**Background**

Analytical laboratories run liquid chromatography (HPLC) overnight and need samples injected with nobody present. They want a bench autosampler with a carousel vial tray. It takes a measured sample from a capped vial and puts it into the stream between the laboratory's own pump and column.

**Goals**

- Room for at least 80 vials of 12 x 32 mm when all are that size. It also takes 15 x 45 and 22 x 47 mm vials, up to 49 mm tall with cap. Sizes are mixed in one run and loaded away from the instrument.
- Enter every cap within 1.5 mm of its centre and draw liquid from within 5 mm of the vial's standing face. Notice a missing vial and carry on.
- Inject up to 80 microlitres, set in steps of 1, into a stream at up to 400 bar. Interrupt that stream for no more than 0.3 s.
- Rinse whatever enters the vial, inside and out, from at least 80 ml of solvent carried on board.
- The vial space opens one-handed with under 20 N and stays where it is left.

**Constraints**

- At most 320 mm wide, 650 mm deep and 510 mm high when closed; at most 20 kg.
- Water, methanol, acetonitrile and ethanol; 10 to 40 °C. Spills and leaks run to waste through hose of 7 mm bore and stay away from the electrics.
- Tubing is 1/16 inch: 10-32 coned ports at high pressure, 1/4-28 flat-bottomed ports at low pressure. The wash bottle has a GL45 neck.
- 230 V through an IEC C14 inlet; touchable metal earthed to IEC 61010-1.
- 400 a year, at a factory cost of 2,500 euros.
- The maker is a small instrument works. It has no form cutters, and its smallest round-nosed cutter is 1.5 mm across.

# The design

**Reaching every vial inside 320 mm**

The simplest carousel has one ring of vials under a fixed needle. Eighty 12 mm vials at a 14 mm pitch need a ring of 80 x 14 / π = 357 mm, which is too wide. So I use several rings and let the needle slide along a radius while the tray turns. Three rows, at radii 74, 93 and 112 mm, fit a tray of 258 mm. In the inner row the pockets sit 10.75° apart, or 13.9 mm, which leaves 1.4 mm between 12.5 mm holes.

A one-piece tray fixes the mix of vial sizes and has to come out whole for loading. I split it into eight 45° segments that lift off a carrier: 12 small, 7 medium or 4 large vials each. That makes 3,200 segments a year, so they are moulded in polypropylene (PP), which bears the solvents.

A stepper of 200 steps directly on the spindle moves the outer row 3.5 mm a step, so the needle could stand 1.8 mm off. A 60:20 toothed belt cuts that to 0.6 mm. The arm's belt moves 64 mm a turn, or 0.32 mm a step.

The needle carriage travels 79 mm, from the wash cup to just past the innermost pockets. Ball rails would do this well, but the cost aim decides for a milled acetal carriage on ground stainless rods of 9.96 mm. The upper rod guides, and a fork on the lower one stops rolling. With 28 N at the innermost small vial, 115 mm out, the upper rod bends 28 x 115³ / (3 x 193,000 x 483) = 0.15 mm.

**Getting through the septum**

The sample needle is 0.8 mm outside and 0.3 mm inside, with 90 mm free between its connector and its guide. It buckles at about π²EI/(0.7 x 90)² = 9 N, so it can't be trusted to punch caps. A stouter one alone would still pull a vacuum in the sealed vial. I use two needles instead. A 1.6 mm air needle on a sprung stripper pierces the septum and stops 7 mm past the cap's top. The sample needle then passes down its 1 mm bore, and air through the gap replaces the liquid drawn.

One lead screw stepper drives both. The stripper follows the holder down under its spring, estimated at 39 N with the needle up and 28 N on a small vial, until the cap stops it. The holder goes on, to 53 mm in all. Raising everything takes 45 N of the 50 N I count on.

The stopped stripper also shows that a vial is there. A guide rod rises past a sensor after 30 mm of stroke on a small vial. If nothing shows by 34 mm, the pocket is skipped. A sprung foot holds the vial down as the points leave.

**Keeping 400 bar in few parts**

One choice is to let the pump flow through the needle itself, which loses no sample, but then the needle and a seat under it must seal at 400 bar on every injection. I draw the sample through the needle into a loop on a six-port valve instead. Only the valve, loop and fittings see full pressure. The price is about 21 microlitres of sample standing ahead of the loop.

A PEEK rotor seal with three grooves turns 60° against a ground 316 stator. Four disc springs press it with 2,480 N. Full pressure over the whole 8.6 mm land would lift with 58 mm² x 40 MPa = 2,320 N, but a disc spring may be 7.5% weak, which leaves 2,294 N. Turning it takes about 1.55 N m, and the gear motor gives 3 N m. A slotted coupling keeps the spring force off the gearbox.

The works' 1.5 mm cutter sets the grooves: 0.25 mm deep and 1.1 mm wide, about 0.7 microlitres each. Without a form cutter, the ports' cones are milled in fine steps into which the PEEK ferrules must bed, so every valve is leak tested.

**Metering and rinsing**

The glass syringe has a 2.3 mm bore and 60 mm stroke: 4.15 x 60 = 249 microlitres. That covers the 21 ahead of the loop and the largest sample, 21 + 80 = 101. The loop holds 200: a part-filled loop can lose sample from its far end once it is more than half full, and 80 microlitres would fill four fifths of a loop of 100. A 2 mm lead gives 0.04 microlitres a step. A buffer tube keeps sample out of the syringe. The syringe's own valve is a PTFE taper plug in a PEEK body, held down by a spring as it wears.

For rinsing, the syringe pushes solvent out through the needle into a blind 4.2 mm well. The solvent rises round both needles and runs over a weir to the drain. The weir is level with the face on which the sprung foot lands, so the air needle dips the whole 7 mm that goes past a cap's top; with a weir 5 mm lower it would dip only 2 mm. The foot would shut the well, so a slot 2 mm deep leads the solvent out under it, and a rim 5 mm above the weir keeps the overflow in the drain.

**Wet in front, dry behind**

Electronics under the tray would sit below the liquid, and a base of their own, tall enough for a 60 mm fan, would raise the height from 462 to at least 522 mm. Depth is easier to find, so a steel bulkhead divides the instrument. Vials, valve and syringe stand in front; the arm, syringe and valve motors, supply and board stand behind. The tray's motor stays under the tray's surround, the needle's rides on its carriage, and the syringe valve's has a housing of its own in front.

At 400 a year the chassis and covers are laser-cut and folded, with no press tools. The chassis is 1.5 mm. The covers are 1 mm with folded edges; another 0.5 mm on their 0.33 m² would add 1.3 kg. Pressed-in nuts take the M3 screws, since 1.5 mm of sheet gives only three threads.

The tray's surround is one PP moulding, whose well falls 1° to a drain. A welded stainless tray catches valve leaks. Two 8 mm nozzles at the front grip the waste hoses.

The hood is moulded in ABS, with an acrylic window and a sloped keypad. Two 1 N m friction hinges hold it against an estimated 1.3 N m of weight. Lifting takes (2 + 1.3) / 0.31 = 11 N at the lip. A notch open to the rear lets it swing off the pump and column capillaries.

I buy the motors, supply, sensors, hinges, bearings, loop and fittings.

**Order of assembly**

The spindle and its bearings are pressed together on the bench. Tray drive and surround go onto the plinth as one unit, then the carrier. The bulkhead is built up separately with needle arm, syringe, valve and drip tray, then lowered onto the plinth. Side covers and valve cabinet follow, then the rear panel with its electronics, top cover, bottle, hatch, segments and hood. Needle depth is set last, and each instrument is leak tested.

**Check against the brief**

- Vials: met with eight small segments, which hold 96. The set supplied is mixed, for 48 small, 14 medium and 8 large vials, so a full tray of small ones takes four more segments.
- Cap centre: to be tested. A large vial is the worst, with about 0.55 mm from the steps, 0.6 mm from its play in the pocket and 0.2 mm from the segment's pegs, which leaves 0.15 mm for belt play. That play grows 105 / 19 = 5.5 times from pulley to vial, so the tray must run in half steps and always stop from the same side.
- Reach: 2 mm above the standing face, about 3.5 mm with the estimated give of arm and tray; to be tested.
- Missing vial: to be tested. That same give leaves only 2 to 3 mm before the 34 mm limit.
- Volume: the loop holds 200 microlitres, of which 80 fill two fifths, and the syringe moves in steps of 0.04. A loop of this size delays the stream more than one of 100; to be tested.
- 400 bar: not shown, since weak springs fall short of full pressure over the whole land. The real pressure there has to be worked out, or the springs shimmed tighter; each valve is to be tested.
- Interruption: 60° at 60 rpm takes 0.17 s, but the motor slows before its stop, and a loop of 200 microlitres takes up about 3.5 of water until it is at 400 bar, another 0.2 s at 1 ml a minute. Together that is at least 0.37 s, so the aim is missed. A loop of 160, which 80 microlitres only half fill, and a valve motor that turns the 60° in 0.12 s, slowing included, would bring it to 0.29 s. Below 1 ml a minute the loop would also have to be brought to pressure before it joins the stream, so the buyer's lowest flow must be settled; to be tested.
- Rinsing: 100 ml on board is met, and the sample needle's rinse is to be tested. The air needle dips 7 mm below the weir, as much as goes past the cap's top; its rinse, the way out under the foot and the rinse between the two needles have to be tested.
- Opening: 11 N by calculation; holding is to be tested.
- Size: met, 282 x 585 x 462 mm over plugs, nozzles and sockets.
- Mass: about 16 kg estimated, to be weighed.
- Solvents and drains: the sample's path suits the list; the drain hoses' material is still to be chosen for it. ABS and acrylic don't bear acetonitrile, and at night nobody is there to wipe off a splash. That stays open: the hood must change to a plastic that bears it, such as PP, and its window to glass. The keypad's film is 0.2 mm polyester, which bears it, since polycarbonate could crack and let solvent in to the keys. Over the display the film is cut out, though, and a splash can run in round the glass; the film must stay whole there, with a clear window. Outside its well the surround's top is level, with no rim and an open gap round the drip tray's hose, so leaks from syringe or bottle can miss the drain; it needs a fall to the well, a rim and a seal. Drainage and the temperature range are to be tested.
- Ports, bottle neck and inlet: met, with 10-32 coned ports on the injection valve, 1/4-28 flat-bottomed ones on the syringe's valve and the needle's union, a GL45 neck and a C14 inlet. Earthing runs through toothed washers and is to be tested. Paint would leave the bond of the smaller fixed parts in doubt, so the bottle bracket, the drip tray, the capillary guide, the valve cabinet's lid, the valve, the needle arm, the syringe drive, and the housing of the syringe valve's motor and its cap have a toothed washer each. The threads in the needle arm and the valve's mount are cut after anodising, so that the screws meet bare metal. The arm motor's shelf and the bridge under the tray are fixed too, and their screw heads can be touched, but they have none yet: each must get a toothed washer under one screw. The moving metal and the tray's carrier have no such washer. They meet only 24 V, so they need no bond if the supply's insulation from the mains is reinforced and no loose mains lead can reach them; both are still to be checked.
- Cost: not costed. Plain slides, moulded segments and folded sheet serve it, but parts, hours and the moulds' share have to be added up against 2,500 euros before release.

I also accept 2 mm of clearance over the tallest vial, and a hood that sweeps to about 770 mm above the bench, so no low shelf can hang there.

The model that follows still lacks the washers for shelf and bridge, the film's clear window, the surround's fall, rim and seal, the hood's new materials, and the shorter loop and faster valve motor. I won't release it until these are in, the earth bonds are measured, and the supply's insulation and the reach of a loose mains lead are checked: the window and the surround keep solvent from the electrics, the hood must withstand it, the loop and motor shorten the interruption, and the rest guards against shock.

design.py (build123d, millimetres) builds the pieces and their assembly, and ends with product, the parts list, where each made piece names the folder of its shop programs. Its other words: bodies: what moves as one, the first standing still; joins: how the copies of a body hold; joints: a tree, each at 0 in the pose drawn; stops: copies that meet at the end of a range; couples: gears, screws, belts and cables; followers: pushed along until they touch; springs: their two ends; cables: drawn only; order: each copy with the way it comes from, and how far; show: about six seconds of the product at work; comes_out: pulls right out; in_place: wound, tied or threaded where it sits; yearly: how many are made in a year; spec: the ratings, loads, sizes and flows of such a product. Part 1 of 4:

FILE: design.py
"""Carousel HPLC autosampler, pulled-loop type. Housing pieces have their origin under the middle of the front, y to the rear."""
from functools import cache
from math import asin, atan, cos, degrees, pi, radians, sin, tan

from build123d import *


# Housing
HALF, DEPTH, HEIGHT = 140, 560, 444
CHASSIS, SKIN, WALL, DRAFT = 1.5, 1, 3, 0.6  # chassis sheet, cover sheet, moulded wall, draft angle
EDGE_BREAK = 0.3  # on the panels' cut edges that a hand meets
FLOOR, SKIRT, DECK, EAVE = 10, 44, 137, 415  # heights: plinth, surround's hem and top, side covers' top
PLINTH_HALF, PLINTH_FRONT = 130, 14
SPACER, TOOTHED, CLINCH_HOLE = 10, 0.4, 4.2  # rear panel's spacers, toothed washers, clinch nuts
CABINET, BULKHEAD, BACK = 236, 356, DEPTH + SPACER + CHASSIS  # depths of the three upright walls
BEHIND = BULKHEAD + CHASSIS
VENTS, VENT_FIRST, VENT_PITCH, VENT = 14, 28, 7, 3.5
NOZZLE_X, NOZZLE_Z = 15, 23
HATCH_X, HATCH_Y, HATCH_LAP = (-116, 102), (74, 325), 6  # opening in the floor, under the tray drive and the hoses
BLANK_Y, BLANK_Z, PLUG_HEAD, PLUG_HOLE = 271, (75, 176, 303), 46, 41
CABINET_PLAN = [(14, BULKHEAD), (14, 289), (63, 289), (103, CABINET + SKIN), (137, CABINET + SKIN)]
NICHE_X, NICHE_LOW, NICHE_HIGH = 88, 262, 337
DRIP_RIM, DRIP_DRAIN = 6, (50, 330)
RIBBON_Z, RIBBON_SLOT, TONGUE_Z = 422, (46, 7), 200
LID = EAVE - SKIN

# Hood
HOOD_FRONT, HOOD_HEM, HOOD_TAB, HOOD_BACK = 168, 195, 184, BULKHEAD - 1.4
GRIP_X, GRIP_LIP, HOOD_CORNER = 103, 3, WALL / 2
GROOVES, GROOVE_TOP, GROOVE_PITCH = 5, 416, 29.5
SLOPE, CONSOLE_LEFT, CONSOLE_RIGHT, CONSOLE_LONG = 19, -109, 104, 163
CONSOLE = Plane((-28, 148, 308), (1, 0, 0), (0, -cos(radians(SLOPE)), sin(radians(SLOPE))))
HOOD_LAND = CONSOLE.to_local_coords((0, HOOD_BACK, HEIGHT)).Y - 0.8  # a narrow bevel along the rear edge takes the gate
SHIELD_LEFT, SHIELD_RIGHT, SHIELD_TOP = -122, 78, 298
FOIL, FOIL_SIZE, FOIL_Y, KEY, KEY_RISE = 0.2, (200, 142), 81, 12.5, 0.8  # polyester overlay film, about as stiff as polycarbonate of 0.25
WINDOW, WINDOW_Y = (148, 30), 124
KEY_ROWS = (74, 58, 42, 26)
KEYS = ([(x, y) for x in (-73, -35, 52, 67, 82) for y in KEY_ROWS] + [(x, 97) for x in (-52.5, -17.5, 17.5, 52.5)]
        + [(3, 42), (3, 26), (3, 66), (33, 66), (18, 74), (18, 58)])
KEY_BOARD = [(-84, 9), (91, 9), (91, 92), (61, 92), (61, 102), (-61, 102), (-61, 92), (-84, 92)]
KEY_POSTS = [(-54, 34), (-54, 66), (-16, 50), (30, 36), (33, 85), (-35, 87), (74, 86), (67, 15)]
KEY_PLUG, KEY_BOARD_Z, DISPLAY_Z, PCB = (-14, 15), KEY_RISE - FOIL - 8.05, -12, 1.6  # the switches, 8 high, all but touch the keys
DISPLAY_POSTS = [(x, y) for x in (-91.5, 91.5) for y in (-23.5, 23.5)]
HINGE_X, HINGE_AT = (-102, 102), (BULKHEAD - 1, HEIGHT + 0.5)
SLOT_Y, SLOT_Z, STUD_Z = 228, (212, 279), 204

# Tray
TRAY_Y, TRAY_R, CARRIER, SEGMENT_TOP, SEGMENT_PLATE, POCKET = 153, 129, 115, 25.5, 2.5, 23.5
SEGMENTS, SEGMENT_FIRST, HANDLE_R, HANDLE_TOP = 8, 2.5, 33, 35
PEGS, PEG_LONG = [(60, 0), (122, -19.5), (122, 19.5)], 8  # radius and angle; a segment stands on them on the bench
SMALL = (12.5, [(r, 10.75 * (k - 1.5)) for r in (74, 93, 112) for k in range(4)])  # vial 12x32 hole
MEDIUM = (15.8, [(107, -14), (107, 0), (107, 14), (89, -8), (89, 8), (69, -10.5), (69, 10.5)])  # 4 ml vials, 15 x 45
LARGE = (23.7, [(r, a) for r in (75, 105) for a in (-11, 11)])  # 10 ml vials, 22 x 47
WELL_R, WELL_FLOOR, WELL_FALL, DRAIN, DRAIN_END = 126.5, 103.5, 1, (-NOZZLE_X, 36), 77  # the floor falls 1 degree to the drain
WELL_PLANE = Plane(Pos(0, TRAY_Y, WELL_FLOOR) * Rot(0, 0, degrees(atan(DRAIN[0] / (TRAY_Y - DRAIN[1])))) * Rot(WELL_FALL, 0, 0))
BRIDGE, BEARINGS, BEARING_SEAT, SPINDLE_END, TRAY_BELT_Z = 86, (78, 97), 21.99, 59, 71.5
SPINDLE_SEATS = [(7.99, SPINDLE_END, BEARINGS[1] - 1), (8.008, BEARINGS[1] - 1, BEARINGS[1] + 7)]  # diameter, from, to
CLIP_Z = BEARINGS[0] - 0.7  # room for the wave washer, part pressed
TRAY_CENTRES, TRAY_BELT_ANGLE, CODE_R = 159.5, 128, 34
TRAY_MOTOR = (TRAY_CENTRES * cos(radians(TRAY_BELT_ANGLE)), TRAY_Y + TRAY_CENTRES * sin(radians(TRAY_BELT_ANGLE)))
BELT, MOTOR_TEETH, TRAY_TEETH, ARM_TEETH = 1, 20, 60, 32

# Needle unit: the air needle goes down on the sprung stripper until that lands on the cap, and the sample needle goes on through it
NEEDLE_Y, NEEDLE_TIP, NEEDLE_STROKE, AIR_TIP = 300, 172, 53, 169
ARM_X, ARM_Z, ARM_RODS, IDLER_Y, HEAD_BACK, ARM_MOTOR_Y = -25, 223, (210.5, 235.5), 195, 209, 395
ARM_SHELF, ROD_SEAT, ARM_ROD, ARM_BORE, HEAD_HIGH = 202, 9, 9.96, 10, 17
CARRIAGE_X, CARRIAGE_Y, CARRIAGE_LOW, CARRIAGE_TOP = (-57, 7), (288, 342), 229, 264
FORK_Z = (202, 216)  # round the lower rod, which only keeps the carriage from rolling
ARM_STROKE = CARRIAGE_Y[0] - HEAD_BACK  # from the wash cup to 1 past the innermost pockets
BELT_X = ARM_X - ARM_TEETH / pi + BELT / 2  # toothed face of the clamped strand
LIFT, GUIDES, GUIDE_BORES = (-36, 315), [(-8.5, 307), (-8.5, 330)], (5.1, 5.03)  # the rear rod guides, the front one keeps the stripper from turning
HOLDER_Y, HOLDER_LOW, HOLDER_TOP, EYE_Z = (288, 337), CARRIAGE_TOP + NEEDLE_STROKE, 338, 346
SENSOR_BAR, SENSOR_TOP = (-24, -16), 351
STRIPPER_Z, GUIDE_END, SPRING_SEAT, FOOT_Z, FOOT_GIVE = (200, 212), 204, 261, 168, 8
GUIDE_CLIPS = [(*GUIDES[1], CARRIAGE_LOW - 0.6)] + [(*g, HOLDER_TOP) for g in GUIDES]  # the upper stop, and the two by which the holder lifts the stripper
GUIDE_ROD, GUIDE_GROOVES = (4.96, HOLDER_TOP + 5 - GUIDE_END), [z - GUIDE_END for *_, z in GUIDE_CLIPS[:2]]
TALL_VIAL = 49  # the 10 ml vial with its cap
HUB_TOP, HUB_END, HUB_FLATS, AIR_PORT, AIR_SEAT = 12, -18, (8, 5), 2.2, 4  # from the stripper's top
UNION_Z, UNION, FLAT_PORT = 329, 18, 7  # 1/4-28 flat-bottomed ports
SAMPLE_NEEDLE, AIR_NEEDLE = (0.8, 0.3, UNION_Z + FLAT_PORT - NEEDLE_TIP), (1.6, 1, STRIPPER_Z[1] - 4 - AIR_TIP)  # outside, bore, length
NIPPLE = (2, 1.5, 11)
NEEDLE_BEVEL, LIFT_LEAD, FEED_LEAD = 60, 1, 2
CUP_TOP, CUP_WEIR, CUP_FLOOR, CUP_END, CUP_BORE, CUP_DRAIN = 28, 23, -19, -35, 4.2, -5.2  # from the deck

# Syringe and wash bottle
SYRINGE_X, SYRINGE_Y, SYRINGE_BORE, SYRINGE_STROKE, BARREL_TOP, BARREL = -94, 336, 2.3, 60, 298, 78
TIP_SOCKET, TIP_Z = 3, BARREL_TOP - 4.5  # the plunger is knurled over this length and bites into its PTFE tip
SEAL_FIT = 0.04  # the plunger's tip and the nose of the barrel's seal are this much over the bore
PORT_Z, SELECTOR_Z, SELECTOR_HALF, PLUG_FLOOR = 322, (306, 332), 15, 316
PLUG_BORE, PLUG_TAPER, PLUG_Z, PLUG_SEAT = 8, 0.1, (317, 338.5), 326  # a spring keeps the plug in its taper
DRIVER_Z, DRIVER_GRIP, DRIVER_PINS = (339.5, 348.5), 345.5, (-5.3, 6.7)  # the pins fit one way only
DRIVE_Z, DRIVE_FLOOR, DRIVE_LEADS, PUSH_Z = (352, 404), 3, 390, 207
PUSH_FLATS, PUSH_PIN = (4, 15), 369  # thickness and length of the arm's end; its cross pin
FEED_Y, FEED_ROD_Y, FEED_Z, SLIDE_Z = 384, 414, (128, 242), (196, 226)
BOTTLE_Y, SHELF, BRACKET = 275, 336, 2.5

# Injection valve: z runs forward from the stator's seal face
VALVE = Plane((38, 291, 311), (1, 0, 0), (0, -1, 0))
VALVE_R, VALVE_END, MOUNT_END, SPRING_FLOOR, STOP_Z = 20, -36, -65, -22.5, -33.5
BODY_STEP, STOP_ANGLES = -30, (30, 90)  # the stop pin in load and in inject
DISCS, DISC, DISC_CONE = 4, 1.25, 0.125  # disc springs: count, thickness, cone left when pressed
SHAFT_END, WEEP = -44.5, 300  # the shaft's end; angle of the hole that lets a leak out
DRIVE_SLOT, COUPLING_Z, COUPLING_SCREW_Z = (7, 6.5), (-57, -38.5), -52  # width and depth of the coupling's slot
SHAFT_FLATS = (DRIVE_SLOT[0] - 0.1, DRIVE_SLOT[1])
PORT_R, PORT_LEAN, PORT_FOOT, PORT_DEEP, BOLT_R = 3, 35, 2.5, 12, 15
PORT_THREAD, PORT_CORE, PORT_PILOT, PORT_CONE = 4.83, 4.1, 1.65, 40  # 10-32 coned port for 1/16 inch tube
PORT_TAPPED, PORT_CONE_TOP = 5, 6.3
PORT_CONE_END = PORT_CONE_TOP + (PORT_CORE - PORT_PILOT) / 2 / tan(radians(PORT_CONE / 2))
PORT_ANGLES = {n: 60 * n for n in range(1, 7)}  # pump, loop, syringe, needle, loop, column
SEAL_GROOVES, SEAL_GROOVE_DEEP, SEAL_CUTTER = (120, 240, 0), 0.25, 1.5

# Electrics, on the rear panel
INSIDE = BACK - CHASSIS
CONTROLLER = Plane((-35, BACK - 10, 310), (1, 0, 0), (0, -1, 0))
CONTROLLER_SIZE = (170, 110)
CONTROLLER_POSTS = [(x, y) for x in (-80, 0, 80) for y in (-50, 50)]
SOCKETS = {"tray motor": (-62, -44), "arm motor": (-36, -44), "needle motor": (-12, -44), "syringe motor": (16, -44),
           "selector motor": (42, -44), "supply": (66, -44), "valve motor": (76, -18), "pump": (76, 4), "fan": (76, 26),
           "tray sensor": (-66, 46), "arm sensor": (-52, 46), "needle sensor": (-38, 46), "syringe sensor": (-24, 46), "selector sensor": (-10, 46),
           "vial sensor": (-76, 24), "load sensor": (-76, 10), "inject sensor": (-76, -4), "keypad": (16, 46), "display": (36, 46), "remote": (58, 46)}
SUPPLY = Plane((55, INSIDE, 165), (0, 0, -1), (0, -1, 0))
SUPPLY_HOLES = [(x, y) for x in (-52.5, 40) for y in (-38.5, 38.5)]
INLET, FAN, REMOTE, PUMP, EARTH = (-30, 65), (90, 385), (-90, 200), (70, 200), (10, 50)
JACK_THREAD = 2.84  # 4-40 UNC
GROMMET, GROMMETS = 14, {"needle": (-35, 326), "selector": (SYRINGE_X, DRIVE_LEADS), "valve": (60, 356), "tray": (-42, 32)}  # in the bulkhead; they pass the plugs
AIR_GROMMET, AIR_HOLE, CLIP_X, CLIP_REACH = 8, (-8, 340), -23, 13

UP, DOWN, LEFT, RIGHT, FRONT, REAR = (0, 0, 1), (0, 0, -1), (-1, 0, 0), (1, 0, 0), (0, -1, 0), (0, 1, 0)
STAND, HANG = (Align.CENTER, Align.CENTER, Align.MIN), (Align.CENTER, Align.CENTER, Align.MAX)
PITCH = {2.5: 0.45, 3: 0.5, 4: 0.7, 5: 0.5, 6: 1, 6.35: 0.907, 8: 0.5, 12: 1.5, PORT_THREAD: 0.794, JACK_THREAD: 0.635}
CUT, TAPER = Mode.SUBTRACT, tan(radians(DRAFT))


def facing(way, points):
    """Places whose z points out of the work."""
    return [Plane(p, z_dir=way).location for p in points]


def polar(r, angle, z=0):
    return r * cos(radians(angle)), r * sin(radians(angle)), z


def square(pitch, z=0):
    return [(x * pitch / 2, y * pitch / 2, z) for x in (-1, 1) for y in (-1, 1)]


def on(place, places):
    return [place * p for p in places]


NOTCH = [polar(3, sum(STOP_ANGLES) / 2 + 180)[:2]] + [tuple(Vector(polar(30, a)) + polar(1.5, a + side))[:2] for a, side in zip(STOP_ANGLES, (-90, 90))]
SEAL_PINS = [polar(6.2, a) for a in (60, 180, 300)]  # each way that the seal goes on joins the same ports

# Places of units
BENCH = Rot(0, 0, -90)
TRAY = Pos(0, TRAY_Y, 0)
TRAY_STEPPER = Location((*TRAY_MOTOR, BRIDGE), (180, 0, 0))
ARM_STEPPER = Pos(ARM_X, ARM_MOTOR_Y, ARM_SHELF - CHASSIS)
LIFT_STEPPER, LIFT_LEADS = Pos(*LIFT, CARRIAGE_TOP), CARRIAGE_TOP - 8
FEED_STEPPER = Pos(SYRINGE_X, FEED_Y, FEED_Z[0])
SELECTOR_STEPPER = Location((SYRINGE_X, SYRINGE_Y, DRIVE_Z[0] + DRIVE_FLOOR), (180, 0, 90))
DISC_STACK = [Pos(0, 0, SPRING_FLOOR + (k + k % 2) * (DISC + DISC_CONE)) * Rot(180 * k, 0, 0) for k in range(DISCS)]  # every other one turned over
HEADS = [Pos(ARM_X, IDLER_Y, z) for z in ARM_RODS]
HINGES = [Pos(x, *HINGE_AT) for x in HINGE_X]
FEET = [Pos(x, y, FLOOR) for x in (-95, 95) for y in (50, 520)]
NOZZLES = facing(FRONT, [(x, PLINTH_FRONT, NOZZLE_Z) for x in (-NOZZLE_X, NOZZLE_X)])
PLUGS = facing(RIGHT, [(HALF, BLANK_Y, z) for z in BLANK_Z])
PORTS = {n: Rot(0, 0, a) * Pos(PORT_R, 0, PORT_FOOT) * Rot(0, PORT_LEAN, 0) * Pos(0, 0, PORT_DEEP) for n, a in PORT_ANGLES.items()}
SELECTOR_PORTS = [facing(w, [Vector(SYRINGE_X, SYRINGE_Y, PORT_Z) + Vector(w) * SELECTOR_HALF])[0] for w in (LEFT, FRONT, RIGHT)]
TRAY_EYE, ARM_EYE, FEED_EYE = (0, TRAY_Y - CODE_R), (-46, 230), (SYRINGE_X - 10, 402)  # home sensors
SENSORS = (facing(UP, [(*TRAY_EYE, SPINDLE_END + 3)]) + facing(REAR, [(ARM_EYE[0], CARRIAGE_Y[1] + 0.5, ARM_EYE[1])])
           + facing(RIGHT, [(LIFT[0] + 5, LIFT[1], EYE_Z)])  # rides on the holder, and clears the lead screw's end only when that is up
           + facing(UP, [(*FEED_EYE, SLIDE_Z[1] + 1)]) + facing(REAR, [(SYRINGE_X, SYRINGE_Y + 10.5, DRIVER_GRIP)]))  # the last sees the driver's bright set screw
VIAL_SENSOR = facing(LEFT, [(GUIDES[1][0] - 5, GUIDES[1][1], EYE_Z)])[0]  # sees the rear rod rise when a cap stops the stripper; with none by 34 mm, the needle goes back
VALVE_SENSORS = [facing(polar(1, a), [polar(16.5, a, STOP_Z)])[0] for a in STOP_ANGLES]  # see the stop pin's end
SENSOR_NUTS = (facing(DOWN, [(*TRAY_EYE, BRIDGE - CHASSIS)]) + facing(REAR, [(ARM_EYE[0], BULKHEAD, ARM_EYE[1])])
               + facing(RIGHT, [(SENSOR_BAR[1], LIFT[1], EYE_Z)]) + facing(UP, [(*FEED_EYE, FEED_Z[1])]) + facing(REAR, [(SYRINGE_X, BEHIND, DRIVER_GRIP)])
               + facing(LEFT, [(SENSOR_BAR[0], GUIDES[1][1], EYE_Z)]) + [VALVE.location * p * Pos(0, 0, 8.5) for p in VALVE_SENSORS])
CLIPS = [Plane((CLIP_X, BULKHEAD, z), way, FRONT).location for z, way in ((406, LEFT), (347, RIGHT))]  # for the buffer tube and the needle unit's leads
STANDOFFS = facing(FRONT, [(CONTROLLER.origin.X + x, BACK, CONTROLLER.origin.Z + y) for x, y in CONTROLLER_POSTS])

# Places of screws: the face under the head
BRIDGE_SCREWS = (facing(RIGHT, [(PLINTH_HALF, y, 35) for y in (30, 224)]) + facing(LEFT, [(-PLINTH_HALF, y, 35) for y in (30, 295)]))
HATCH_SCREWS = facing(DOWN, [(x, y, FLOOR - SKIN) for x in (-90, 76) for y in (HATCH_Y[0] - HATCH_LAP, HATCH_Y[1] + HATCH_LAP)])
CLIP_SCREWS = [p * Pos(0, 0, 2) for p in CLIPS]
BULKHEAD_SCREWS = facing(DOWN, [(x, 368, FLOOR) for x in (-100, 0, 100)])
REAR_SCREWS = facing(DOWN, [(x, 556, FLOOR) for x in (-100, 0, 100)])
COVER_SCREWS = {s: facing(FRONT, [(s * 130.8, BULKHEAD - SKIN, z) for z in (171, 279, 387)]) for s in (-1, 1)}  # their nuts clear the bend
SILL_SCREWS = {s: facing(DOWN, [(s * 119, y, FLOOR - SKIN) for y in (400, 530)]) for s in (-1, 1)}
TOP_SCREWS = (facing(FRONT, [(x, BULKHEAD - SKIN, 432) for x in (-61, 61)]) + facing(REAR, [(x, DEPTH, 436.8) for x in (-90, 90)]))
TIE_SCREWS = {s: facing(REAR, [(s * 131, BACK, 400)]) for s in (-1, 1)}  # hold the side covers' rear corners
VALVE_COVER_SCREWS = facing(UP, [(132, y, EAVE) for y in (266, 324)]) + facing(DOWN, [(119, 295, FLOOR - SKIN)])
CABINET_SCREWS = facing(REAR, [(25, BEHIND, z) for z in (150, 250, 395)])
LID_SCREWS = facing(REAR, [(x, BEHIND, 404) for x in (55, 110)])
DRIP_SCREWS = facing(FRONT, [(76, BULKHEAD - SKIN, z) for z in (276, 326)])
GUIDE_SCREW = facing(FRONT, [(116, CABINET + SKIN - CHASSIS, 276)])
GUIDE_STUD = facing(RIGHT, [(130, SLOT_Y - 1, STUD_Z)])
HINGE_SCREWS = facing(FRONT, [(x + dx, BULKHEAD - 3, 434) for x in HINGE_X for dx in (-13, 13)])
HOOD_SCREWS = facing(UP, [(x + dx, 335, HEIGHT) for x in HINGE_X for dx in (-11, 11)])
WELL_SCREWS = facing(DOWN, [(x, TRAY_Y + y, BRIDGE - CHASSIS) for x in (-90, 90) for y in (-70, 70)])
HOUSING_SCREWS = facing(UP, [polar(20, a, BRIDGE + 3) for a in (30, 150, 270)])
CARRIER_SCREWS = facing(UP, [polar(10, a, CARRIER) for a in (90, 200, 330)])  # thumb screws; the carrier goes back one way only
ROOT_SCREWS = facing(REAR, [(ARM_X + x, BEHIND, z) for x in (-21, 21) for z in (208, 243)])
SHELF_SCREWS = facing(FRONT, [(ARM_X + x, BULKHEAD, 150) for x in (-8, 8)])
CLAMP_SCREWS = facing(LEFT, [(CARRIAGE_X[0], y, 228) for y in (300, 330)])
PLATE_SCREWS = facing(UP, [(LIFT[0] + s * 15, LIFT[1] - s * 22.5, CARRIAGE_TOP + 2) for s in (-1, 1)])
NUT_SCREWS = facing(UP, [(0, y, 3.5) for y in (-8, 8)])
SENSOR_SCREWS = facing(UP, [(-41, 295, SENSOR_TOP), (sum(SENSOR_BAR) / 2, 305, SENSOR_TOP)])
GUIDE_ROD_SCREWS = facing(DOWN, [(*g, STRIPPER_Z[0]) for g in GUIDES])
FEED_SCREWS = facing(FRONT, [(SYRINGE_X + x, BULKHEAD, 151) for x in (-22, 22)])
BEZEL_SCREWS = facing(FRONT, [(SYRINGE_X + x, BULKHEAD - CHASSIS, 222) for x in (-7, 7)])
FEED_ROD_SCREWS = facing(DOWN, [(SYRINGE_X, FEED_ROD_Y, FEED_Z[0])]) + facing(UP, [(SYRINGE_X, FEED_ROD_Y, FEED_Z[1])])
SELECTOR_SCREWS = facing(FRONT, [(SYRINGE_X + x, SYRINGE_Y - SELECTOR_HALF, 312) for x in (-10, 10)])
SELECTOR_MOTOR_HOLES = [(0, y, 0) for y in (-8.5, 8.5)]
DRIVE_SCREWS = facing(REAR, [(SYRINGE_X + x, BEHIND, z) for x in (-23, 23) for z in (362, 386)])
DRIVE_CAP_SCREWS = facing(UP, [(SYRINGE_X + x, 348, DRIVE_Z[1] + 2) for x in (-23, 23)])
BRACKET_SCREWS = facing(REAR, [(SYRINGE_X + x, BEHIND, 327) for x in (-21, 21)])
CAP_SCREWS = facing(UP, [(0, y, BRACKET) for y in (-9, 9)])
MOUNT_SCREWS = facing(DOWN, [polar(21.5, a, MOUNT_END - CHASSIS) for a in (90, 210, 330)])
MOUNT_HEADS = on(VALVE.location, MOUNT_SCREWS)  # the same, on the bulkhead
GEAR_HOLES = [polar(14, 45 + 90 * k) for k in range(4)]
GEAR_SCREWS = facing(UP, [(x, y, MOUNT_END + 5) for x, y, _ in GEAR_HOLES])
STATOR_SCREWS = facing(UP, [polar(BOLT_R, a, 5) for a in (30, 150, 270)])
PUMP_SCREWS = facing(FRONT, [(PUMP[0] + x, BULKHEAD, PUMP[1]) for x in (-20, 20)])
SUPPLY_SCREWS = on(SUPPLY.location, facing(DOWN, [(x, y, -CHASSIS) for x, y in SUPPLY_HOLES]))
FAN_SCREWS = facing(REAR, [(FAN[0] + x, BACK, FAN[1] + z) for x, z, _ in square(50)])
REMOTE_SCREWS = facing(REAR, [(REMOTE[0] + x, BACK, REMOTE[1]) for x in (-12.5, 12.5)])
EARTH_STUD = Plane((EARTH[0], BACK, EARTH[1]), RIGHT, FRONT).location
EARTH_TAGS = [EARTH_STUD * Pos(0, 0, CHASSIS + 0.5 + 4.5 * k) * Rot(0, 0, 90 * k) for k in (0, 1)]  # the inlet's lead under a nut of its own, then the supply's
EARTH_WASHERS = [p * Pos(0, 0, 0.8) for p in EARTH_TAGS] + [EARTH_STUD * Pos(0, 0, CHASSIS)]  # the last bites into a bare land on the panel
DISC_SCREW = facing(DOWN, [(0, TRAY_Y, SPINDLE_END - SKIN)])

# Toothed washers lock the code disc, and cut through the paint to earth every panel and the fixed parts on them, save the bridge and the motor shelf, which still need theirs
WASHERS = (DISC_SCREW + HATCH_SCREWS[:1] + BULKHEAD_SCREWS + CABINET_SCREWS + VALVE_COVER_SCREWS[2:] + REAR_SCREWS + TIE_SCREWS[-1] + TIE_SCREWS[1] + TOP_SCREWS[2:]
           + LID_SCREWS[:1] + GUIDE_SCREW + DRIP_SCREWS[:1] + BRACKET_SCREWS[:1] + ROOT_SCREWS[:1] + FEED_SCREWS[:1]
           + DRIVE_SCREWS[:1] + DRIVE_CAP_SCREWS[:1] + MOUNT_HEADS[:1])


def seated(place):
    return place * Pos(0, 0, TOOTHED * (place in WASHERS))


def behind(screws, grip):
    return [p * Pos(0, 0, -grip) * Rot(180, 0, 0) for p in screws]


# Clinch nuts, on the far face of each sheet
CLINCH = {
    "Plinth": behind(SILL_SCREWS[-1] + SILL_SCREWS[1] + VALVE_COVER_SCREWS[2:] + HATCH_SCREWS, SKIN + CHASSIS),
    "Bridge": behind(BRIDGE_SCREWS, 2 * CHASSIS) + behind(on(TRAY, HOUSING_SCREWS), 3 + CHASSIS),
    "Bulkhead": behind(BULKHEAD_SCREWS, 2 * CHASSIS) + behind(COVER_SCREWS[-1] + COVER_SCREWS[1] + TOP_SCREWS[:2] + DRIP_SCREWS, SKIN + CHASSIS)
    + behind(HINGE_SCREWS, 3 + CHASSIS) + behind(CLIPS, CHASSIS) + behind(SELECTOR_SCREWS, BEHIND - SYRINGE_Y + SELECTOR_HALF),
    "Rear panel": behind(REAR_SCREWS, 2 * CHASSIS) + behind(TOP_SCREWS[2:], SKIN + CHASSIS),
    "Left cover": behind(TIE_SCREWS[-1], BACK - DEPTH + SKIN),
    "Right cover": behind(TIE_SCREWS[1], BACK - DEPTH + SKIN),
    "Cabinet": behind(CABINET_SCREWS + GUIDE_SCREW, 2 * CHASSIS),
    "Cabinet lid": behind(LID_SCREWS, 2 * CHASSIS) + behind(VALVE_COVER_SCREWS[:2], SKIN + CHASSIS),
    "Capillary guide": behind(GUIDE_STUD, CHASSIS),
    "Motor shelf": behind(SHELF_SCREWS, 2 * CHASSIS),
    "Feed frame": behind(FEED_SCREWS, 2 * CHASSIS) + behind(BEZEL_SCREWS, 3 * CHASSIS),
    "Bottle bracket": behind(BRACKET_SCREWS, CHASSIS + BRACKET),
}
CLINCH_NUTS = [(host, p) for host, places in CLINCH.items() for p in places]

# Places of set screws: the tip, on the shaft. Those in metal go in with thread lock
HEAD_GRUB = facing(LEFT, [(-ARM_ROD / 2, HEAD_BACK - IDLER_Y - ROD_SEAT / 2, 0)])
ROOT_GRUBS = facing(DOWN, [(ARM_X, 349, ARM_RODS[0] - ARM_ROD / 2)]) + facing(UP, [(ARM_X, 349, ARM_RODS[1] + ARM_ROD / 2)])
MOUNT_GRUBS = [facing(w, [Vector(w) * VALVE_R + (0, 0, -26)])[0] for w in (RIGHT, REAR)]
UNION_GRUB = facing(FRONT, [(0, NEEDLE_Y - 4.95, UNION_Z + 3)])  # sets the needle's depth
COUPLING_GRUB = facing(RIGHT, [(3, 0, COUPLING_SCREW_Z)])


def block(x, y, z, mode=Mode.ADD):
    with Locations((x[0], y[0], z[0])):
        Box(x[1] - x[0], y[1] - y[0], z[1] - z[0], align=Align.MIN, mode=mode)


def drill(places, d, depth=8):
    with Locations(*places):
        Cylinder(d / 2, depth, align=HANG, mode=CUT)


def tap(places, d, depth):
    """A blind thread with its core hole."""
    drill(places, d, depth)
    drill(places, round(d - PITCH[d], 1), depth + 3 * PITCH[d])


def clinch_holes(host):
    drill(CLINCH[host], CLINCH_HOLE, 3)


def tap_out(tips, d, length=12):
    """The thread of a set screw, outward from just inside its tip."""
    drill([p * Pos(0, 0, length - 2) for p in tips], d, length)


def turned(*profile):
    with BuildPart() as piece:
        with BuildSketch(Plane.XZ):
            Polygon(*profile, align=None)
        revolve(axis=Axis.Z)
    return piece.part


def tube(outside, inside, low, high):
    return turned((inside / 2, low), (outside / 2, low), (outside / 2, high), (inside / 2, high))


def pan(corners, way, t, flanges):
    """Sheet t thick on an outline, with flanges (edge, height, in from its start, in from its end) bent toward way at radius t."""
    corners, way = [Vector(c) for c in corners], Vector(way)
    edges = list(zip(corners, corners[1:] + corners[:1]))
    turn = 1 if sum(a.cross(b).dot(way) for a, b in edges) > 0 else -1
    with BuildPart() as sheet:
        extrude(Face(Wire.make_polygon(corners)), t, way)
        for mode in (CUT, Mode.ADD):
            for edge, height, start, end in flanges:
                a, b = edges[edge]
                along = (b - a).normalized()
                inward = way.cross(along) * turn
                start, end = (0, 0) if mode == CUT else (start, end)
                with BuildSketch(Plane(a + along * start, inward, inward.cross(way))):
                    Rectangle(2 * t, 2 * t, align=Align.MIN)
                    if mode == Mode.ADD:
                        with Locations((2 * t, 2 * t)):
                            Circle(2 * t, mode=Mode.INTERSECT)
                            Circle(t, mode=CUT)
                        with Locations((0, 2 * t)):
                            Rectangle(t, height - 2 * t, align=Align.MIN)
                extrude(amount=(b - a).length - start - end, dir=along, mode=mode)
    return sheet.part


def brushed(sheet, drawn=lambda edge: edge.length > 3):
    """The panel with its cut edges broken. Short ones at the bends' reliefs are brushed too, but drawn square"""
    with BuildPart() as panel:
        add(sheet)
        normals = {}
        for face in panel.faces():
            for edge in face.edges().filter_by(GeomType.LINE).filter_by(drawn):
                normals.setdefault(edge, []).append(face.normal_at(edge.center()))
        chamfer([edge for edge, (a, b) in normals.items() if abs(a.dot(b)) < 0.5], EDGE_BREAK)
    return panel.part


def barb(z):
    """Profile of a barb for hose of 5 mm bore, from z downward and back to its 3.5 mm passage."""
    return [(2.6, z), (2.6, z - 6), (3.1, z - 6), (3.1, z - 6.5), (2.3, z - 11), (1.75, z - 11)]


def level(x, y, z):
    return [(x[0], y[0], z), (x[1], y[0], z), (x[1], y[1], z), (x[0], y[1], z)]


# Chassis and covers

def plinth_blank():
    high, top = SKIRT - 0.5 - FLOOR, SKIRT - 0.5
    with BuildPart() as plinth:
        add(pan(level((-PLINTH_HALF, PLINTH_HALF), (PLINTH_FRONT, BACK - 5), FLOOR), UP, CHASSIS,
                [(0, high, 3.5, 3.5), (1, high, 3, 9), (3, high, 9, 3)]))
        block((-PLINTH_HALF, PLINTH_HALF), (PLINTH_FRONT, PLINTH_FRONT + CHASSIS), (FLOOR + 4, top))  # ears close the corners
        with Locations(*[(s * (VENT_FIRST + k * VENT_PITCH), PLINTH_FRONT, FLOOR) for s in (-1, 1) for k in range(VENTS)]):
            Box(VENT, 14, 2 * (high - 4), mode=CUT)
        drill(NOZZLES, 8.2)
        drill(FEET + [p * Pos(0, 0, 4) for p in FEET], 4.5)
        drill(BRIDGE_SCREWS + BULKHEAD_SCREWS + REAR_SCREWS, 3.6)
        with BuildSketch(Plane((sum(HATCH_X) / 2, sum(HATCH_Y) / 2, FLOOR))):
            RectangleRounded(HATCH_X[1] - HATCH_X[0], HATCH_Y[1] - HATCH_Y[0], 10)
        extrude(amount=CHASSIS, mode=CUT)
        clinch_holes("Plinth")
    return plinth.part


def make_plinth():
    return brushed(plinth_blank(), lambda edge: edge.length > (3 if edge.center().Y < BULKHEAD else 10))


def make_hatch():
    with BuildPart() as hatch:
        with BuildSketch(Plane((sum(HATCH_X) / 2, sum(HATCH_Y) / 2, FLOOR))):
            RectangleRounded(HATCH_X[1] - HATCH_X[0] + 2 * HATCH_LAP, HATCH_Y[1] - HATCH_Y[0] + 4 * HATCH_LAP, 5)
        extrude(amount=-SKIN)
        drill(HATCH_SCREWS, 3.6)
    return hatch.part


def make_bridge():  # carries the tray drive
    x = PLINTH_HALF - CHASSIS
    with BuildPart() as bridge:
        add(pan([(-x, 22, BRIDGE), (x, 22, BRIDGE), (x, 231, BRIDGE), (-65, 231, BRIDGE), (-65, 305, BRIDGE), (-x, 305, BRIDGE)],
                DOWN, CHASSIS, [(1, 60, 0, 0), (5, 60, 0, 0)]))
        clinch_holes("Bridge")
        drill(WELL_SCREWS, 3.6)
        drill([Pos(0, TRAY_Y, BRIDGE)], 30.4)
        drill([Pos(*DRAIN, BRIDGE)], 16)
        drill([SENSORS[0] * Pos(0, 0, 30)], 5)
        with BuildSketch(Plane((*TRAY_MOTOR, BRIDGE))):  # slots tension the belt
            SlotCenterToCenter(3, 22.4, rotation=TRAY_BELT_ANGLE)
            with Locations(*square(31)):
                SlotCenterToCenter(3, 3.4, rotation=TRAY_BELT_ANGLE)
        extrude(amount=-CHASSIS, mode=CUT)
    return bridge.part


def make_bulkhead():
    wide, narrow, low = HALF - SKIN - 0.3, PLINTH_HALF - 5, FLOOR + CHASSIS
    half = [(narrow, low), (narrow, SKIRT + 1), (wide, SKIRT + 1), (wide, HEIGHT - 4)]
    outline = [(x, BULKHEAD, z) for x, z in half + [(-x, z) for x, z in half[::-1]]]
    with BuildPart() as bulkhead:
        add(pan(outline, REAR, CHASSIS, [(2, 20, 0, 30), (4, 20, 30, 0), (7, 20, 14, 14)]))
        with BuildSketch(Plane.XZ.offset(-BEHIND)):
            for x, z, w, h in ((ARM_X - 6, 227.5, 46, 20), (ARM_X + 3, 174, 64, 34), (0, RIBBON_Z, *RIBBON_SLOT), (20, 32, 60, 14)):
                with Locations((x, z)):  # belt, window, ribbon, cooling air
                    RectangleRounded(w, h, 2)
            with Locations((SYRINGE_X, PUSH_Z - SYRINGE_STROKE / 2)):
                SlotOverall(SYRINGE_STROKE + 8, 9, rotation=90)  # its ends stop the syringe drive
            with Locations((VALVE.origin.X, VALVE.origin.Z)):
                Circle(18.5)
            with Locations(*GROMMETS.values()):
                Circle(GROMMET / 2)
            with Locations(AIR_HOLE):
                Circle(AIR_GROMMET / 2)
        extrude(amount=CHASSIS, mode=CUT)
        clinch_holes("Bulkhead")
        drill(SENSOR_NUTS[4:5], 5)
        drill(CABINET_SCREWS + LID_SCREWS + ROOT_SCREWS + SHELF_SCREWS + FEED_SCREWS + BEZEL_SCREWS
              + DRIVE_SCREWS + BRACKET_SCREWS + PUMP_SCREWS + on(VALVE.location, MOUNT_SCREWS), 3.4)
    return bulkhead.part


def rear_panel_blank():
    wide, low, top = HALF - 1, FLOOR + CHASSIS, 430
    with BuildPart() as panel:
        add(pan([(-wide, BACK, low), (wide, BACK, low), (wide, BACK, top), (-wide, BACK, top)], FRONT, CHASSIS,
                [(0, 22, 28, 28), (1, 11, 3.5, 3.5), (2, 5, 14, 14), (3, 11, 3.5, 3.5)]))
        add(pan(level((14 - wide, wide - 14), (DEPTH - SKIN - CHASSIS, BACK - 4), top - CHASSIS), UP, CHASSIS, [(0, 13.3, 0, 0)]))
        with BuildSketch(Plane.XZ.offset(-BACK)):
            with Locations(INLET):
                RectangleRounded(27.5, 47.5, 2)  # IEC C14 inlet with switch and fuse
            with Locations(REMOTE):
                RectangleRounded(18, 10, 2)  # DE-9 socket
            for k in range(-4, 5):
                with Locations((FAN[0], FAN[1] + 6 * k)):
                    SlotOverall(2 * (28 ** 2 - (6 * k) ** 2) ** 0.5, 4)
        extrude(amount=CHASSIS, mode=CUT)
        clinch_holes("Rear panel")
        drill(SUPPLY_SCREWS + REMOTE_SCREWS + TIE_SCREWS[-1] + TIE_SCREWS[1], 3.4)
        drill(FAN_SCREWS, 5.2)
        drill([EARTH_STUD * Pos(0, 0, CHASSIS)], 4)
        drill([p * Pos(0, 0, 4) for p in STANDOFFS], 4.2)
    return panel.part


def make_rear_panel():
    return brushed(rear_panel_blank(), lambda edge: edge.length > 20)


def make_side_cover(side):
    x, front, low = side * HALF, BULKHEAD - SKIN, FLOOR - SKIN
    with BuildPart() as cover:
        add(pan([(x, front, low), (x, DEPTH, low), (x, DEPTH, EAVE), (x, front, EAVE)], (-side, 0, 0), SKIN,
                [(0, 27, 3, 14), (1, 14, 3, 3), (2, 8, 3, 24), (3, 13.5, 2.5, SKIRT + 1 - low)]))
        drill(COVER_SCREWS[side] + SILL_SCREWS[side], 3.6)
        clinch_holes("Left cover" if side < 0 else "Right cover")
    return cover.part


def make_left_cover():
    return make_side_cover(-1)


def make_right_cover():
    return make_side_cover(1)


def top_cover_blank():
    front, hem = BULKHEAD - SKIN, HEIGHT - EAVE - 0.8
    with BuildPart() as cover:
        add(pan(level((-HALF, HALF), (front, DEPTH), HEIGHT), DOWN, SKIN, [(0, 17, 2.5, 2.5), (1, hem, 2.2, 2.2), (2, 11.5, 2.5, 2.5), (3, hem, 2.2, 2.2)]))
        for x in HINGE_X:
            block((x - 20, x + 20), (front - 1, front + 4), (EAVE, HEIGHT), CUT)
        drill(TOP_SCREWS, 3.6)
    return cover.part


def make_top_cover():
    return brushed(top_cover_blank())


def valve_cover_blank():
    back, low = BULKHEAD - SKIN - 0.6, FLOOR - SKIN
    with BuildPart() as cover:
        add(pan([(HALF, CABINET, low), (HALF, back, low), (HALF, back, EAVE), (HALF, CABINET, EAVE)], LEFT, SKIN,
                [(0, 27, 3, 0), (2, 13, 0, 3), (3, 9, 2.5, 2.5)]))
        drill(PLUGS, PLUG_HOLE)
        drill(VALVE_COVER_SCREWS, 3.6)
    return cover.part


def make_valve_cover():
    return brushed(valve_cover_blank())


def make_cabinet():
    with BuildPart() as cabinet:
        with BuildSketch(Plane.XY.offset(DECK + 0.3)):
            face = Wire.make_polygon([(32, BULKHEAD), *CABINET_PLAN], close=False)
            middle = face.offset_2d(CHASSIS / 2, Kind.INTERSECTION, Side.LEFT, closed=False)
            middle = middle.fillet_2d(1.5 * CHASSIS, [v for v in middle.vertices() if 12 < v.X < 120 and abs(v.X - 32) > 1])
            add(Face(middle.offset_2d(CHASSIS / 2, side=Side.RIGHT, closed=False).offset_2d(CHASSIS, side=Side.LEFT)))
        extrude(amount=LID - CHASSIS - DECK - 0.3, dir=UP)
        a, b = Vector(CABINET_PLAN[2]), Vector(CABINET_PLAN[3])
        with Locations(Plane(a + (b - a) * ((NICHE_X - a.X) / (b.X - a.X)) + (0, 0, NICHE_LOW), a - b, UP)):
            Box(200, 200, NICHE_HIGH - NICHE_LOW, align=(Align.MIN, Align.CENTER, Align.MIN), mode=CUT)
        with Locations((GUIDE_STUD[0].position.X - CHASSIS / 2, CABINET, TONGUE_Z)):
            Box(CHASSIS + 0.7, 8, 8.8, mode=CUT)
        clinch_holes("Cabinet")
    return cabinet.part


def make_cabinet_lid():
    with BuildPart() as lid:
        add(pan([(x, y, LID) for x, y in CABINET_PLAN + [(CABINET_PLAN[-1][0], BULKHEAD)]], DOWN, CHASSIS, [(5, 17, 17, 28)]))
        clinch_holes("Cabinet lid")
    return lid.part


def make_drip_tray():  # the rims meet along their inner edges, and each corner is welded shut from outside
    left, right, front, tall = CABINET_PLAN[0][0], NICHE_X - 2, 240, NICHE_HIGH - NICHE_LOW - 1
    corners = [Vector(x, y, NICHE_LOW) for x, y in ((left, BULKHEAD), (left, 262), (30, front), (right, front), (right, BULKHEAD))]
    sides = [b - a for a, b in zip(corners, corners[1:] + corners[:1])]
    mitres = [SKIN * tan(radians(sides[k - 1].get_angle(sides[k % 5]) / 2)) + 0.05 for k in range(6)]
    heights = (DRIP_RIM, DRIP_RIM, DRIP_RIM, tall, tall)
    with BuildPart() as tray:
        add(pan(corners, UP, SKIN, [(k, heights[k], 2 * mitres[k], 2 * mitres[k + 1]) for k in range(5)]))
        for k in range(5):
            with Locations(Plane(corners[k], sides[k], UP)):
                block((mitres[k], sides[k].length - mitres[k + 1]), (0, SKIN), (2 * SKIN, heights[k]))
        block((right - 2, right), (front, 262), (NICHE_LOW + DRIP_RIM, NICHE_HIGH), CUT)
        block((left, 65), (BULKHEAD - 2, BULKHEAD), (284, NICHE_HIGH), CUT)  # clears the valve mount
        drill([Pos(*DRIP_DRAIN, NICHE_LOW + SKIN)], 6)
        drill(DRIP_SCREWS, 3.4)
    return tray.part


def make_drip_spigot():  # flush with the tray's floor
    return turned((1.75, SKIN), (2.9, SKIN), (2.9, 0), (4.5, 0), (4.5, -3), *barb(-3))


def make_capillary_guide():
    x, back = GUIDE_STUD[0].position.X, CABINET + SKIN
    with BuildPart() as guide:
        add(pan([(x, back, 192), (x, back, 286), (x, 212, 286), (x, 212, 192)], LEFT, CHASSIS, [(0, 21, 74, 0)]))
        fillet(guide.edges().filter_by(Axis.X).group_by(Axis.Y)[0], 4)
        block((x - CHASSIS, x), (back - 4, back + 3), (TONGUE_Z - 4, TONGUE_Z + 4))  # goes into the cabinet and stops it turning
        with BuildSketch(Plane.YZ.offset(x)):
            with Locations((212, 228), (212, 246)):
                SlotOverall(39, 4)  # pump and column capillaries
        extrude(amount=-CHASSIS, mode=CUT)
        drill(GUIDE_SCREW, 3.4)
        clinch_holes("Capillary guide")
    return guide.part


def make_drain_nozzle():  # grips hose of 7 mm bore by its stretch; M8 and a barb behind the collar
    return turned((1.75, 22), (3.3, 22), (4, 20), (4, 3), (6.5, 3), (6.5, 0), (3.2, 0), (3.2, -1.5), (4, -1.5), (4, -8), *barb(-9))


# Surround and tray

def surround_body(inset):
    front, side, notch = inset, HALF - inset, PLINTH_HALF + 0.4 - inset
    with BuildPart() as body:
        with BuildSketch(Plane.XY.offset(SKIRT)):
            Polygon((-side, front), (side, front), (side, CABINET - 0.4 - inset), (notch, CABINET - 0.4 - inset),
                    (notch, HOOD_BACK - inset), (-side, HOOD_BACK - inset), align=None)
        extrude(amount=DECK - SKIRT - inset, taper=DRAFT)
        fillet(body.edges().filter_by(lambda e: e.center().Z > SKIRT + 1), 1 if inset else 3)
    return body.part


def well(wall):
    """The room in the well, or that with its wall."""
    with BuildPart() as room:
        with Locations((0, TRAY_Y, BRIDGE)):
            Cone(WELL_R + wall - (DECK - BRIDGE) * TAPER, WELL_R + wall, DECK - BRIDGE, align=STAND)
        split(bisect_by=WELL_PLANE.offset(-wall))
    return room.part


def make_surround():
    collar = CARRIER - 5
    with BuildPart() as surround:
        add(surround_body(0))
        add(surround_body(WALL), mode=CUT)
        add(well(WALL))
        with Locations(*[(p.position.X, p.position.Y, BRIDGE) for p in WELL_SCREWS]):
            Cone(3.1, 3.4, WELL_FLOOR - BRIDGE, align=STAND)
        with Locations((*DRAIN, DRAIN_END)):
            Cone(3, 3.25, WELL_FLOOR - DRAIN_END, align=STAND)
            Cone(1.6, 1.85, WELL_FLOOR - DRAIN_END, align=STAND, mode=CUT)
        add(well(0), mode=CUT)
        with Locations((0, TRAY_Y, collar)):  # a collar keeps spills off the bearings
            Cone(19.5, 19, collar - WELL_FLOOR + 1, align=HANG)
            Cone(16.5, 17, collar - WELL_FLOOR + WALL + 1, align=HANG, mode=CUT)
        drill(WELL_SCREWS, 2.4, 14)
        with Locations((0, NEEDLE_Y, DECK - WALL)):
            Cone(11, 11.1, 5, align=HANG)
        drill([Pos(0, NEEDLE_Y, DECK)], 18)
        drill([Pos(*DRIP_DRAIN, DECK)], 10)
    return surround.part


def make_wash_cup():  # solvent from the needle rises round it in a blind well, and runs over into the drain beside that
    r, chamber = CUP_BORE / 2, CUP_FLOOR - 2.5
    with BuildPart() as cup:
        add(turned((6, CUP_END), (8.4, CUP_END), (8.9, CUP_END + 1), (8.9, -9.5), (8.5, -9.5), (8.5, -8.2), (8.9, -8.2),  # groove for its clip
                   (8.9, 0), (10, 0), (10, CUP_TOP), (r, CUP_TOP), (r, CUP_FLOOR), (0, CUP_FLOOR),
                   (0, chamber), (5.25, chamber), (5.25, CUP_END + 10.5), (6, CUP_END + 10.5)))
        drill([Pos(0, 0, CUP_TOP)], 15, CUP_TOP - CUP_WEIR)  # the foot and its sleeve land in here, level with the weir
        with BuildSketch(Plane.XY.offset(CUP_WEIR)):
            SlotOverall(14, 2, rotation=90)  # leads the solvent out under them
        extrude(amount=-2, mode=CUT)
        drill([Pos(CUP_DRAIN, 0, CUP_WEIR)], CUP_BORE, CUP_WEIR - chamber + 1)
        drill(facing(LEFT, [(-10, 0, 12)]), 1.5, 4)  # grips the waste tube
    return cup.part


def make_segment(d, pockets):
    under, half = SEGMENT_TOP - SEGMENT_PLATE, 180 / SEGMENTS
    with BuildPart() as segment:
        add(turned((HANDLE_R, 0), (HANDLE_R + 2.2, 0), (HANDLE_R + 2.5, under), (TRAY_R, under), (TRAY_R - 0.1, SEGMENT_TOP + 0.6),
                   (TRAY_R - 1.5, SEGMENT_TOP + 0.6), (TRAY_R - 2, SEGMENT_TOP), (HANDLE_R + 2.5, SEGMENT_TOP),
                   (HANDLE_R + 2.2, HANDLE_TOP), (HANDLE_R, HANDLE_TOP)))
        for z in range(12, HANDLE_TOP, 3):  # finger grip
            add(turned((HANDLE_R + 0.5, z - 1.2), (HANDLE_R - 0.8, z - 0.5), (HANDLE_R - 0.8, z + 0.5), (HANDLE_R + 0.5, z + 1.2)))
        with BuildSketch():
            with Locations((1, 0)):
                Polygon((0, 0), polar(200, -half)[:2], polar(200, half)[:2], align=None)
        extrude(amount=HANDLE_TOP, mode=Mode.INTERSECT)
        with Locations(*[polar(r, a) for r, a in pockets]):
            Cone(d / 2 + 1.15, d / 2 + 1.4, under, align=STAND)
            floor = SEGMENT_TOP - POCKET
            add(turned((0, floor), (d / 2 - 0.22, floor), (d / 2, SEGMENT_TOP - 0.5), (d / 2 + 0.5, SEGMENT_TOP), (0, SEGMENT_TOP)), mode=CUT)
        with Locations(*[polar(r, a) for r, a in PEGS]):
            add(turned((0, -PEG_LONG), (0.7, -PEG_LONG), (1.85, 3 - PEG_LONG), (2.15, under), (0, under)))
    return segment.part


def make_small_vial_segment():
    return make_segment(*SMALL)


def make_medium_vial_segment():
    return make_segment(*MEDIUM)


def make_large_vial_segment():
    return make_segment(*LARGE)


def make_carrier():
    with BuildPart() as carrier:
        with BuildSketch(Plane.XY.offset(CARRIER)):
            Circle(PEGS[1][0] + 2.5)
            with PolarLocations(PEGS[0][0], SEGMENTS, SEGMENT_FIRST):
                Circle(2.1, mode=CUT)
            for r, angle in PEGS[1:]:
                with PolarLocations(r + 2, SEGMENTS, SEGMENT_FIRST + angle):
                    SlotOverall(10, 4.3, mode=CUT)
            with PolarLocations(90, SEGMENTS // 2, SEGMENT_FIRST + 180 / SEGMENTS):
                Circle(11, mode=CUT)  # for the fingers
            Circle(4.05, mode=CUT)
        extrude(amount=-3)
        drill(CARRIER_SCREWS, 3.4)
    return carrier.part


def make_spindle():
    (slip, _, step), (tight, _, seat), clip = *[(d / 2, a, b) for d, a, b in SPINDLE_SEATS], CLIP_Z
    with BuildPart() as spindle:
        add(turned((0, SPINDLE_END), (3.5, SPINDLE_END), (slip, SPINDLE_END + 0.5), (slip, clip - 0.8), (3, clip - 0.8), (3, clip), (slip, clip),
                   (slip, step), (tight, step), (tight, seat), (6, seat), (6, seat + 2), (15, seat + 2), (15, CARRIER - 3), (3.95, CARRIER - 3), (3.95, CARRIER - 0.5), (0, CARRIER - 0.5)))
        drill(CARRIER_SCREWS, 3, 9)
        tap(facing(DOWN, [(0, 0, SPINDLE_END)]), 3, 6)
    return spindle.part


def make_bearing_housing():  # two 608 bearings
    low, high, seat = BEARINGS[0], BEARINGS[1] + 7, BEARING_SEAT / 2
    with BuildPart() as housing:
        add(turned((seat, low), (15, low), (15, BRIDGE), (25, BRIDGE), (25, BRIDGE + 3), (15, BRIDGE + 3), (15, high), (seat, high),
                   (seat, high - 7), (9.5, high - 7), (9.5, low + 7), (seat, low + 7)))
        drill(HOUSING_SCREWS, 3.4)
    return housing.part


def make_code_disc():  # one window a segment, a wide one for home
    with BuildPart() as disc:
        with BuildSketch():
            Circle(42)
            Circle(1.7, mode=CUT)
            with PolarLocations(CODE_R, SEGMENTS, -90):
                Rectangle(8, 3, mode=CUT)
            with Locations((0, -CODE_R)):
                Rectangle(8, 8, mode=CUT)
        extrude(amount=-SKIN)
    return disc.part


# Needle unit

def rod(d, length):
    with BuildPart() as piece:
        Cylinder(d / 2, length, align=STAND)
    return piece.part


def make_arm_rod():
    return clipped_rod(ARM_ROD, BULKHEAD - HEAD_BACK + ROD_SEAT)


def make_arm_root():
    with BuildPart() as root:
        block((ARM_X - 27, ARM_X + 27), (CARRIAGE_Y[1], BULKHEAD), (ARM_Z - 27, ARM_Z + 27))
        with BuildSketch(Plane.XZ.offset(-BULKHEAD)):
            with Locations((ARM_X, ARM_Z)):
                RectangleRounded(28, 9, 3.2)
        extrude(amount=20, mode=CUT)
        drill(facing(REAR, [(ARM_X, BULKHEAD, z) for z in ARM_RODS]), ARM_BORE, 20)
        tap(ROOT_SCREWS, 3, 9)
        drill([SENSORS[1] * Pos(0, 0, 19)], 5, 20)
        tap_out(ROOT_GRUBS, 4)
    return root.part


def make_head_block():
    back = HEAD_BACK - IDLER_Y
    with BuildPart() as head:
        Cylinder(13, HEAD_HIGH)
        block((-13, 13), (0, back), (-HEAD_HIGH / 2, HEAD_HIGH / 2))
        drill([Pos(0, 0, HEAD_HIGH / 2)], 3.97, HEAD_HIGH)
        drill(facing(REAR, [(0, back, 0)]), ARM_BORE, ROD_SEAT)
        tap_out(HEAD_GRUB, 4)
    return head.part

def make_idler_pin():  # its shoulders space the head's blocks; pressed into the lower, free in the upper
    half = (ARM_RODS[1] - ARM_RODS[0] - HEAD_HIGH) / 2
    end = half + HEAD_HIGH - 3
    return turned((0, -end), (1.7, -end), (1.995, 0.8 - end), (1.995, -half), (3, -half), (3, half), (1.965, half), (1.965, end - 0.5), (1.7, end), (0, end))


def make_idler():
    return tube(2 * ARM_TEETH / pi - BELT, 6.1, -3.8, 3.8)


def make_motor_shelf():
    with BuildPart() as shelf:
        add(pan(level((ARM_X - 25, ARM_X + 25), (BEHIND, ARM_MOTOR_Y + 25), ARM_SHELF), DOWN, CHASSIS, [(0, 60, 0, 0)]))
        with BuildSketch(Plane((ARM_X, ARM_MOTOR_Y, ARM_SHELF))):  # slots tension the belt
            SlotCenterToCenter(3, 22.4, rotation=90)
            with Locations(*square(31)):
                SlotCenterToCenter(3, 3.4, rotation=90)
        extrude(amount=-CHASSIS, mode=CUT)
        clinch_holes("Motor shelf")
    return shelf.part


def carriage_blank():
    with BuildPart() as carriage:
        block(CARRIAGE_X, CARRIAGE_Y, (240, CARRIAGE_TOP))
        block((BELT_X, -2), CARRIAGE_Y, (CARRIAGE_LOW, 240))
        block((BELT_X, ARM_X + 8.5), CARRIAGE_Y, (FORK_Z[0], CARRIAGE_LOW))  # hangs between the belt's strands
        with BuildSketch(Plane((*LIFT, CARRIAGE_TOP))):
            RectangleRounded(36, 36, 5.2)
        extrude(amount=-20.5, mode=CUT)
        drill(facing(REAR, [(LIFT[0], CARRIAGE_Y[1], LIFT_LEADS)]), 8, 12)  # way out for the motor's leads
        drill(facing(FRONT, [(ARM_X, CARRIAGE_Y[0], ARM_RODS[1])]), ARM_BORE, 60)
        for place, d in zip(GUIDES, GUIDE_BORES):
            drill([Pos(*place, CARRIAGE_TOP)], d, 40)
        drill(facing(DOWN, [(*GUIDES[0], CARRIAGE_LOW)]), 9.8, SPRING_SEAT - CARRIAGE_LOW)
        drill([Pos(0, NEEDLE_Y, CARRIAGE_TOP)], 3, 24)
        tap(PLATE_SCREWS, 3, 9)
        tap(CLAMP_SCREWS, 3, 31.5)
    return carriage.part


def make_carriage():
    with BuildPart() as carriage:
        add(carriage_blank())
        block((ARM_X - ARM_BORE / 2, ARM_X + ARM_BORE / 2), CARRIAGE_Y, FORK_Z, CUT)
    return carriage.part


def make_belt_clamp():
    with BuildPart() as clamp:
        block((CARRIAGE_X[0], BELT_X), CARRIAGE_Y, (216, 239.5))
        block((BELT_X - 0.8 * BELT, BELT_X), CARRIAGE_Y, (216, 233), CUT)  # squeezes the belt by a fifth
        drill(CLAMP_SCREWS, 3.4, 30)
    return clamp.part


def make_motor_plate():
    with BuildPart() as plate:
        with BuildSketch(Plane((*LIFT, CARRIAGE_TOP))):
            RectangleRounded(40, CARRIAGE_Y[1] - CARRIAGE_Y[0], 2)
            Circle(11.1, mode=CUT)
            with Locations(*square(26)):
                Circle(1.7, mode=CUT)
        extrude(amount=2)
        drill(PLATE_SCREWS, 3.4)
    return plate.part
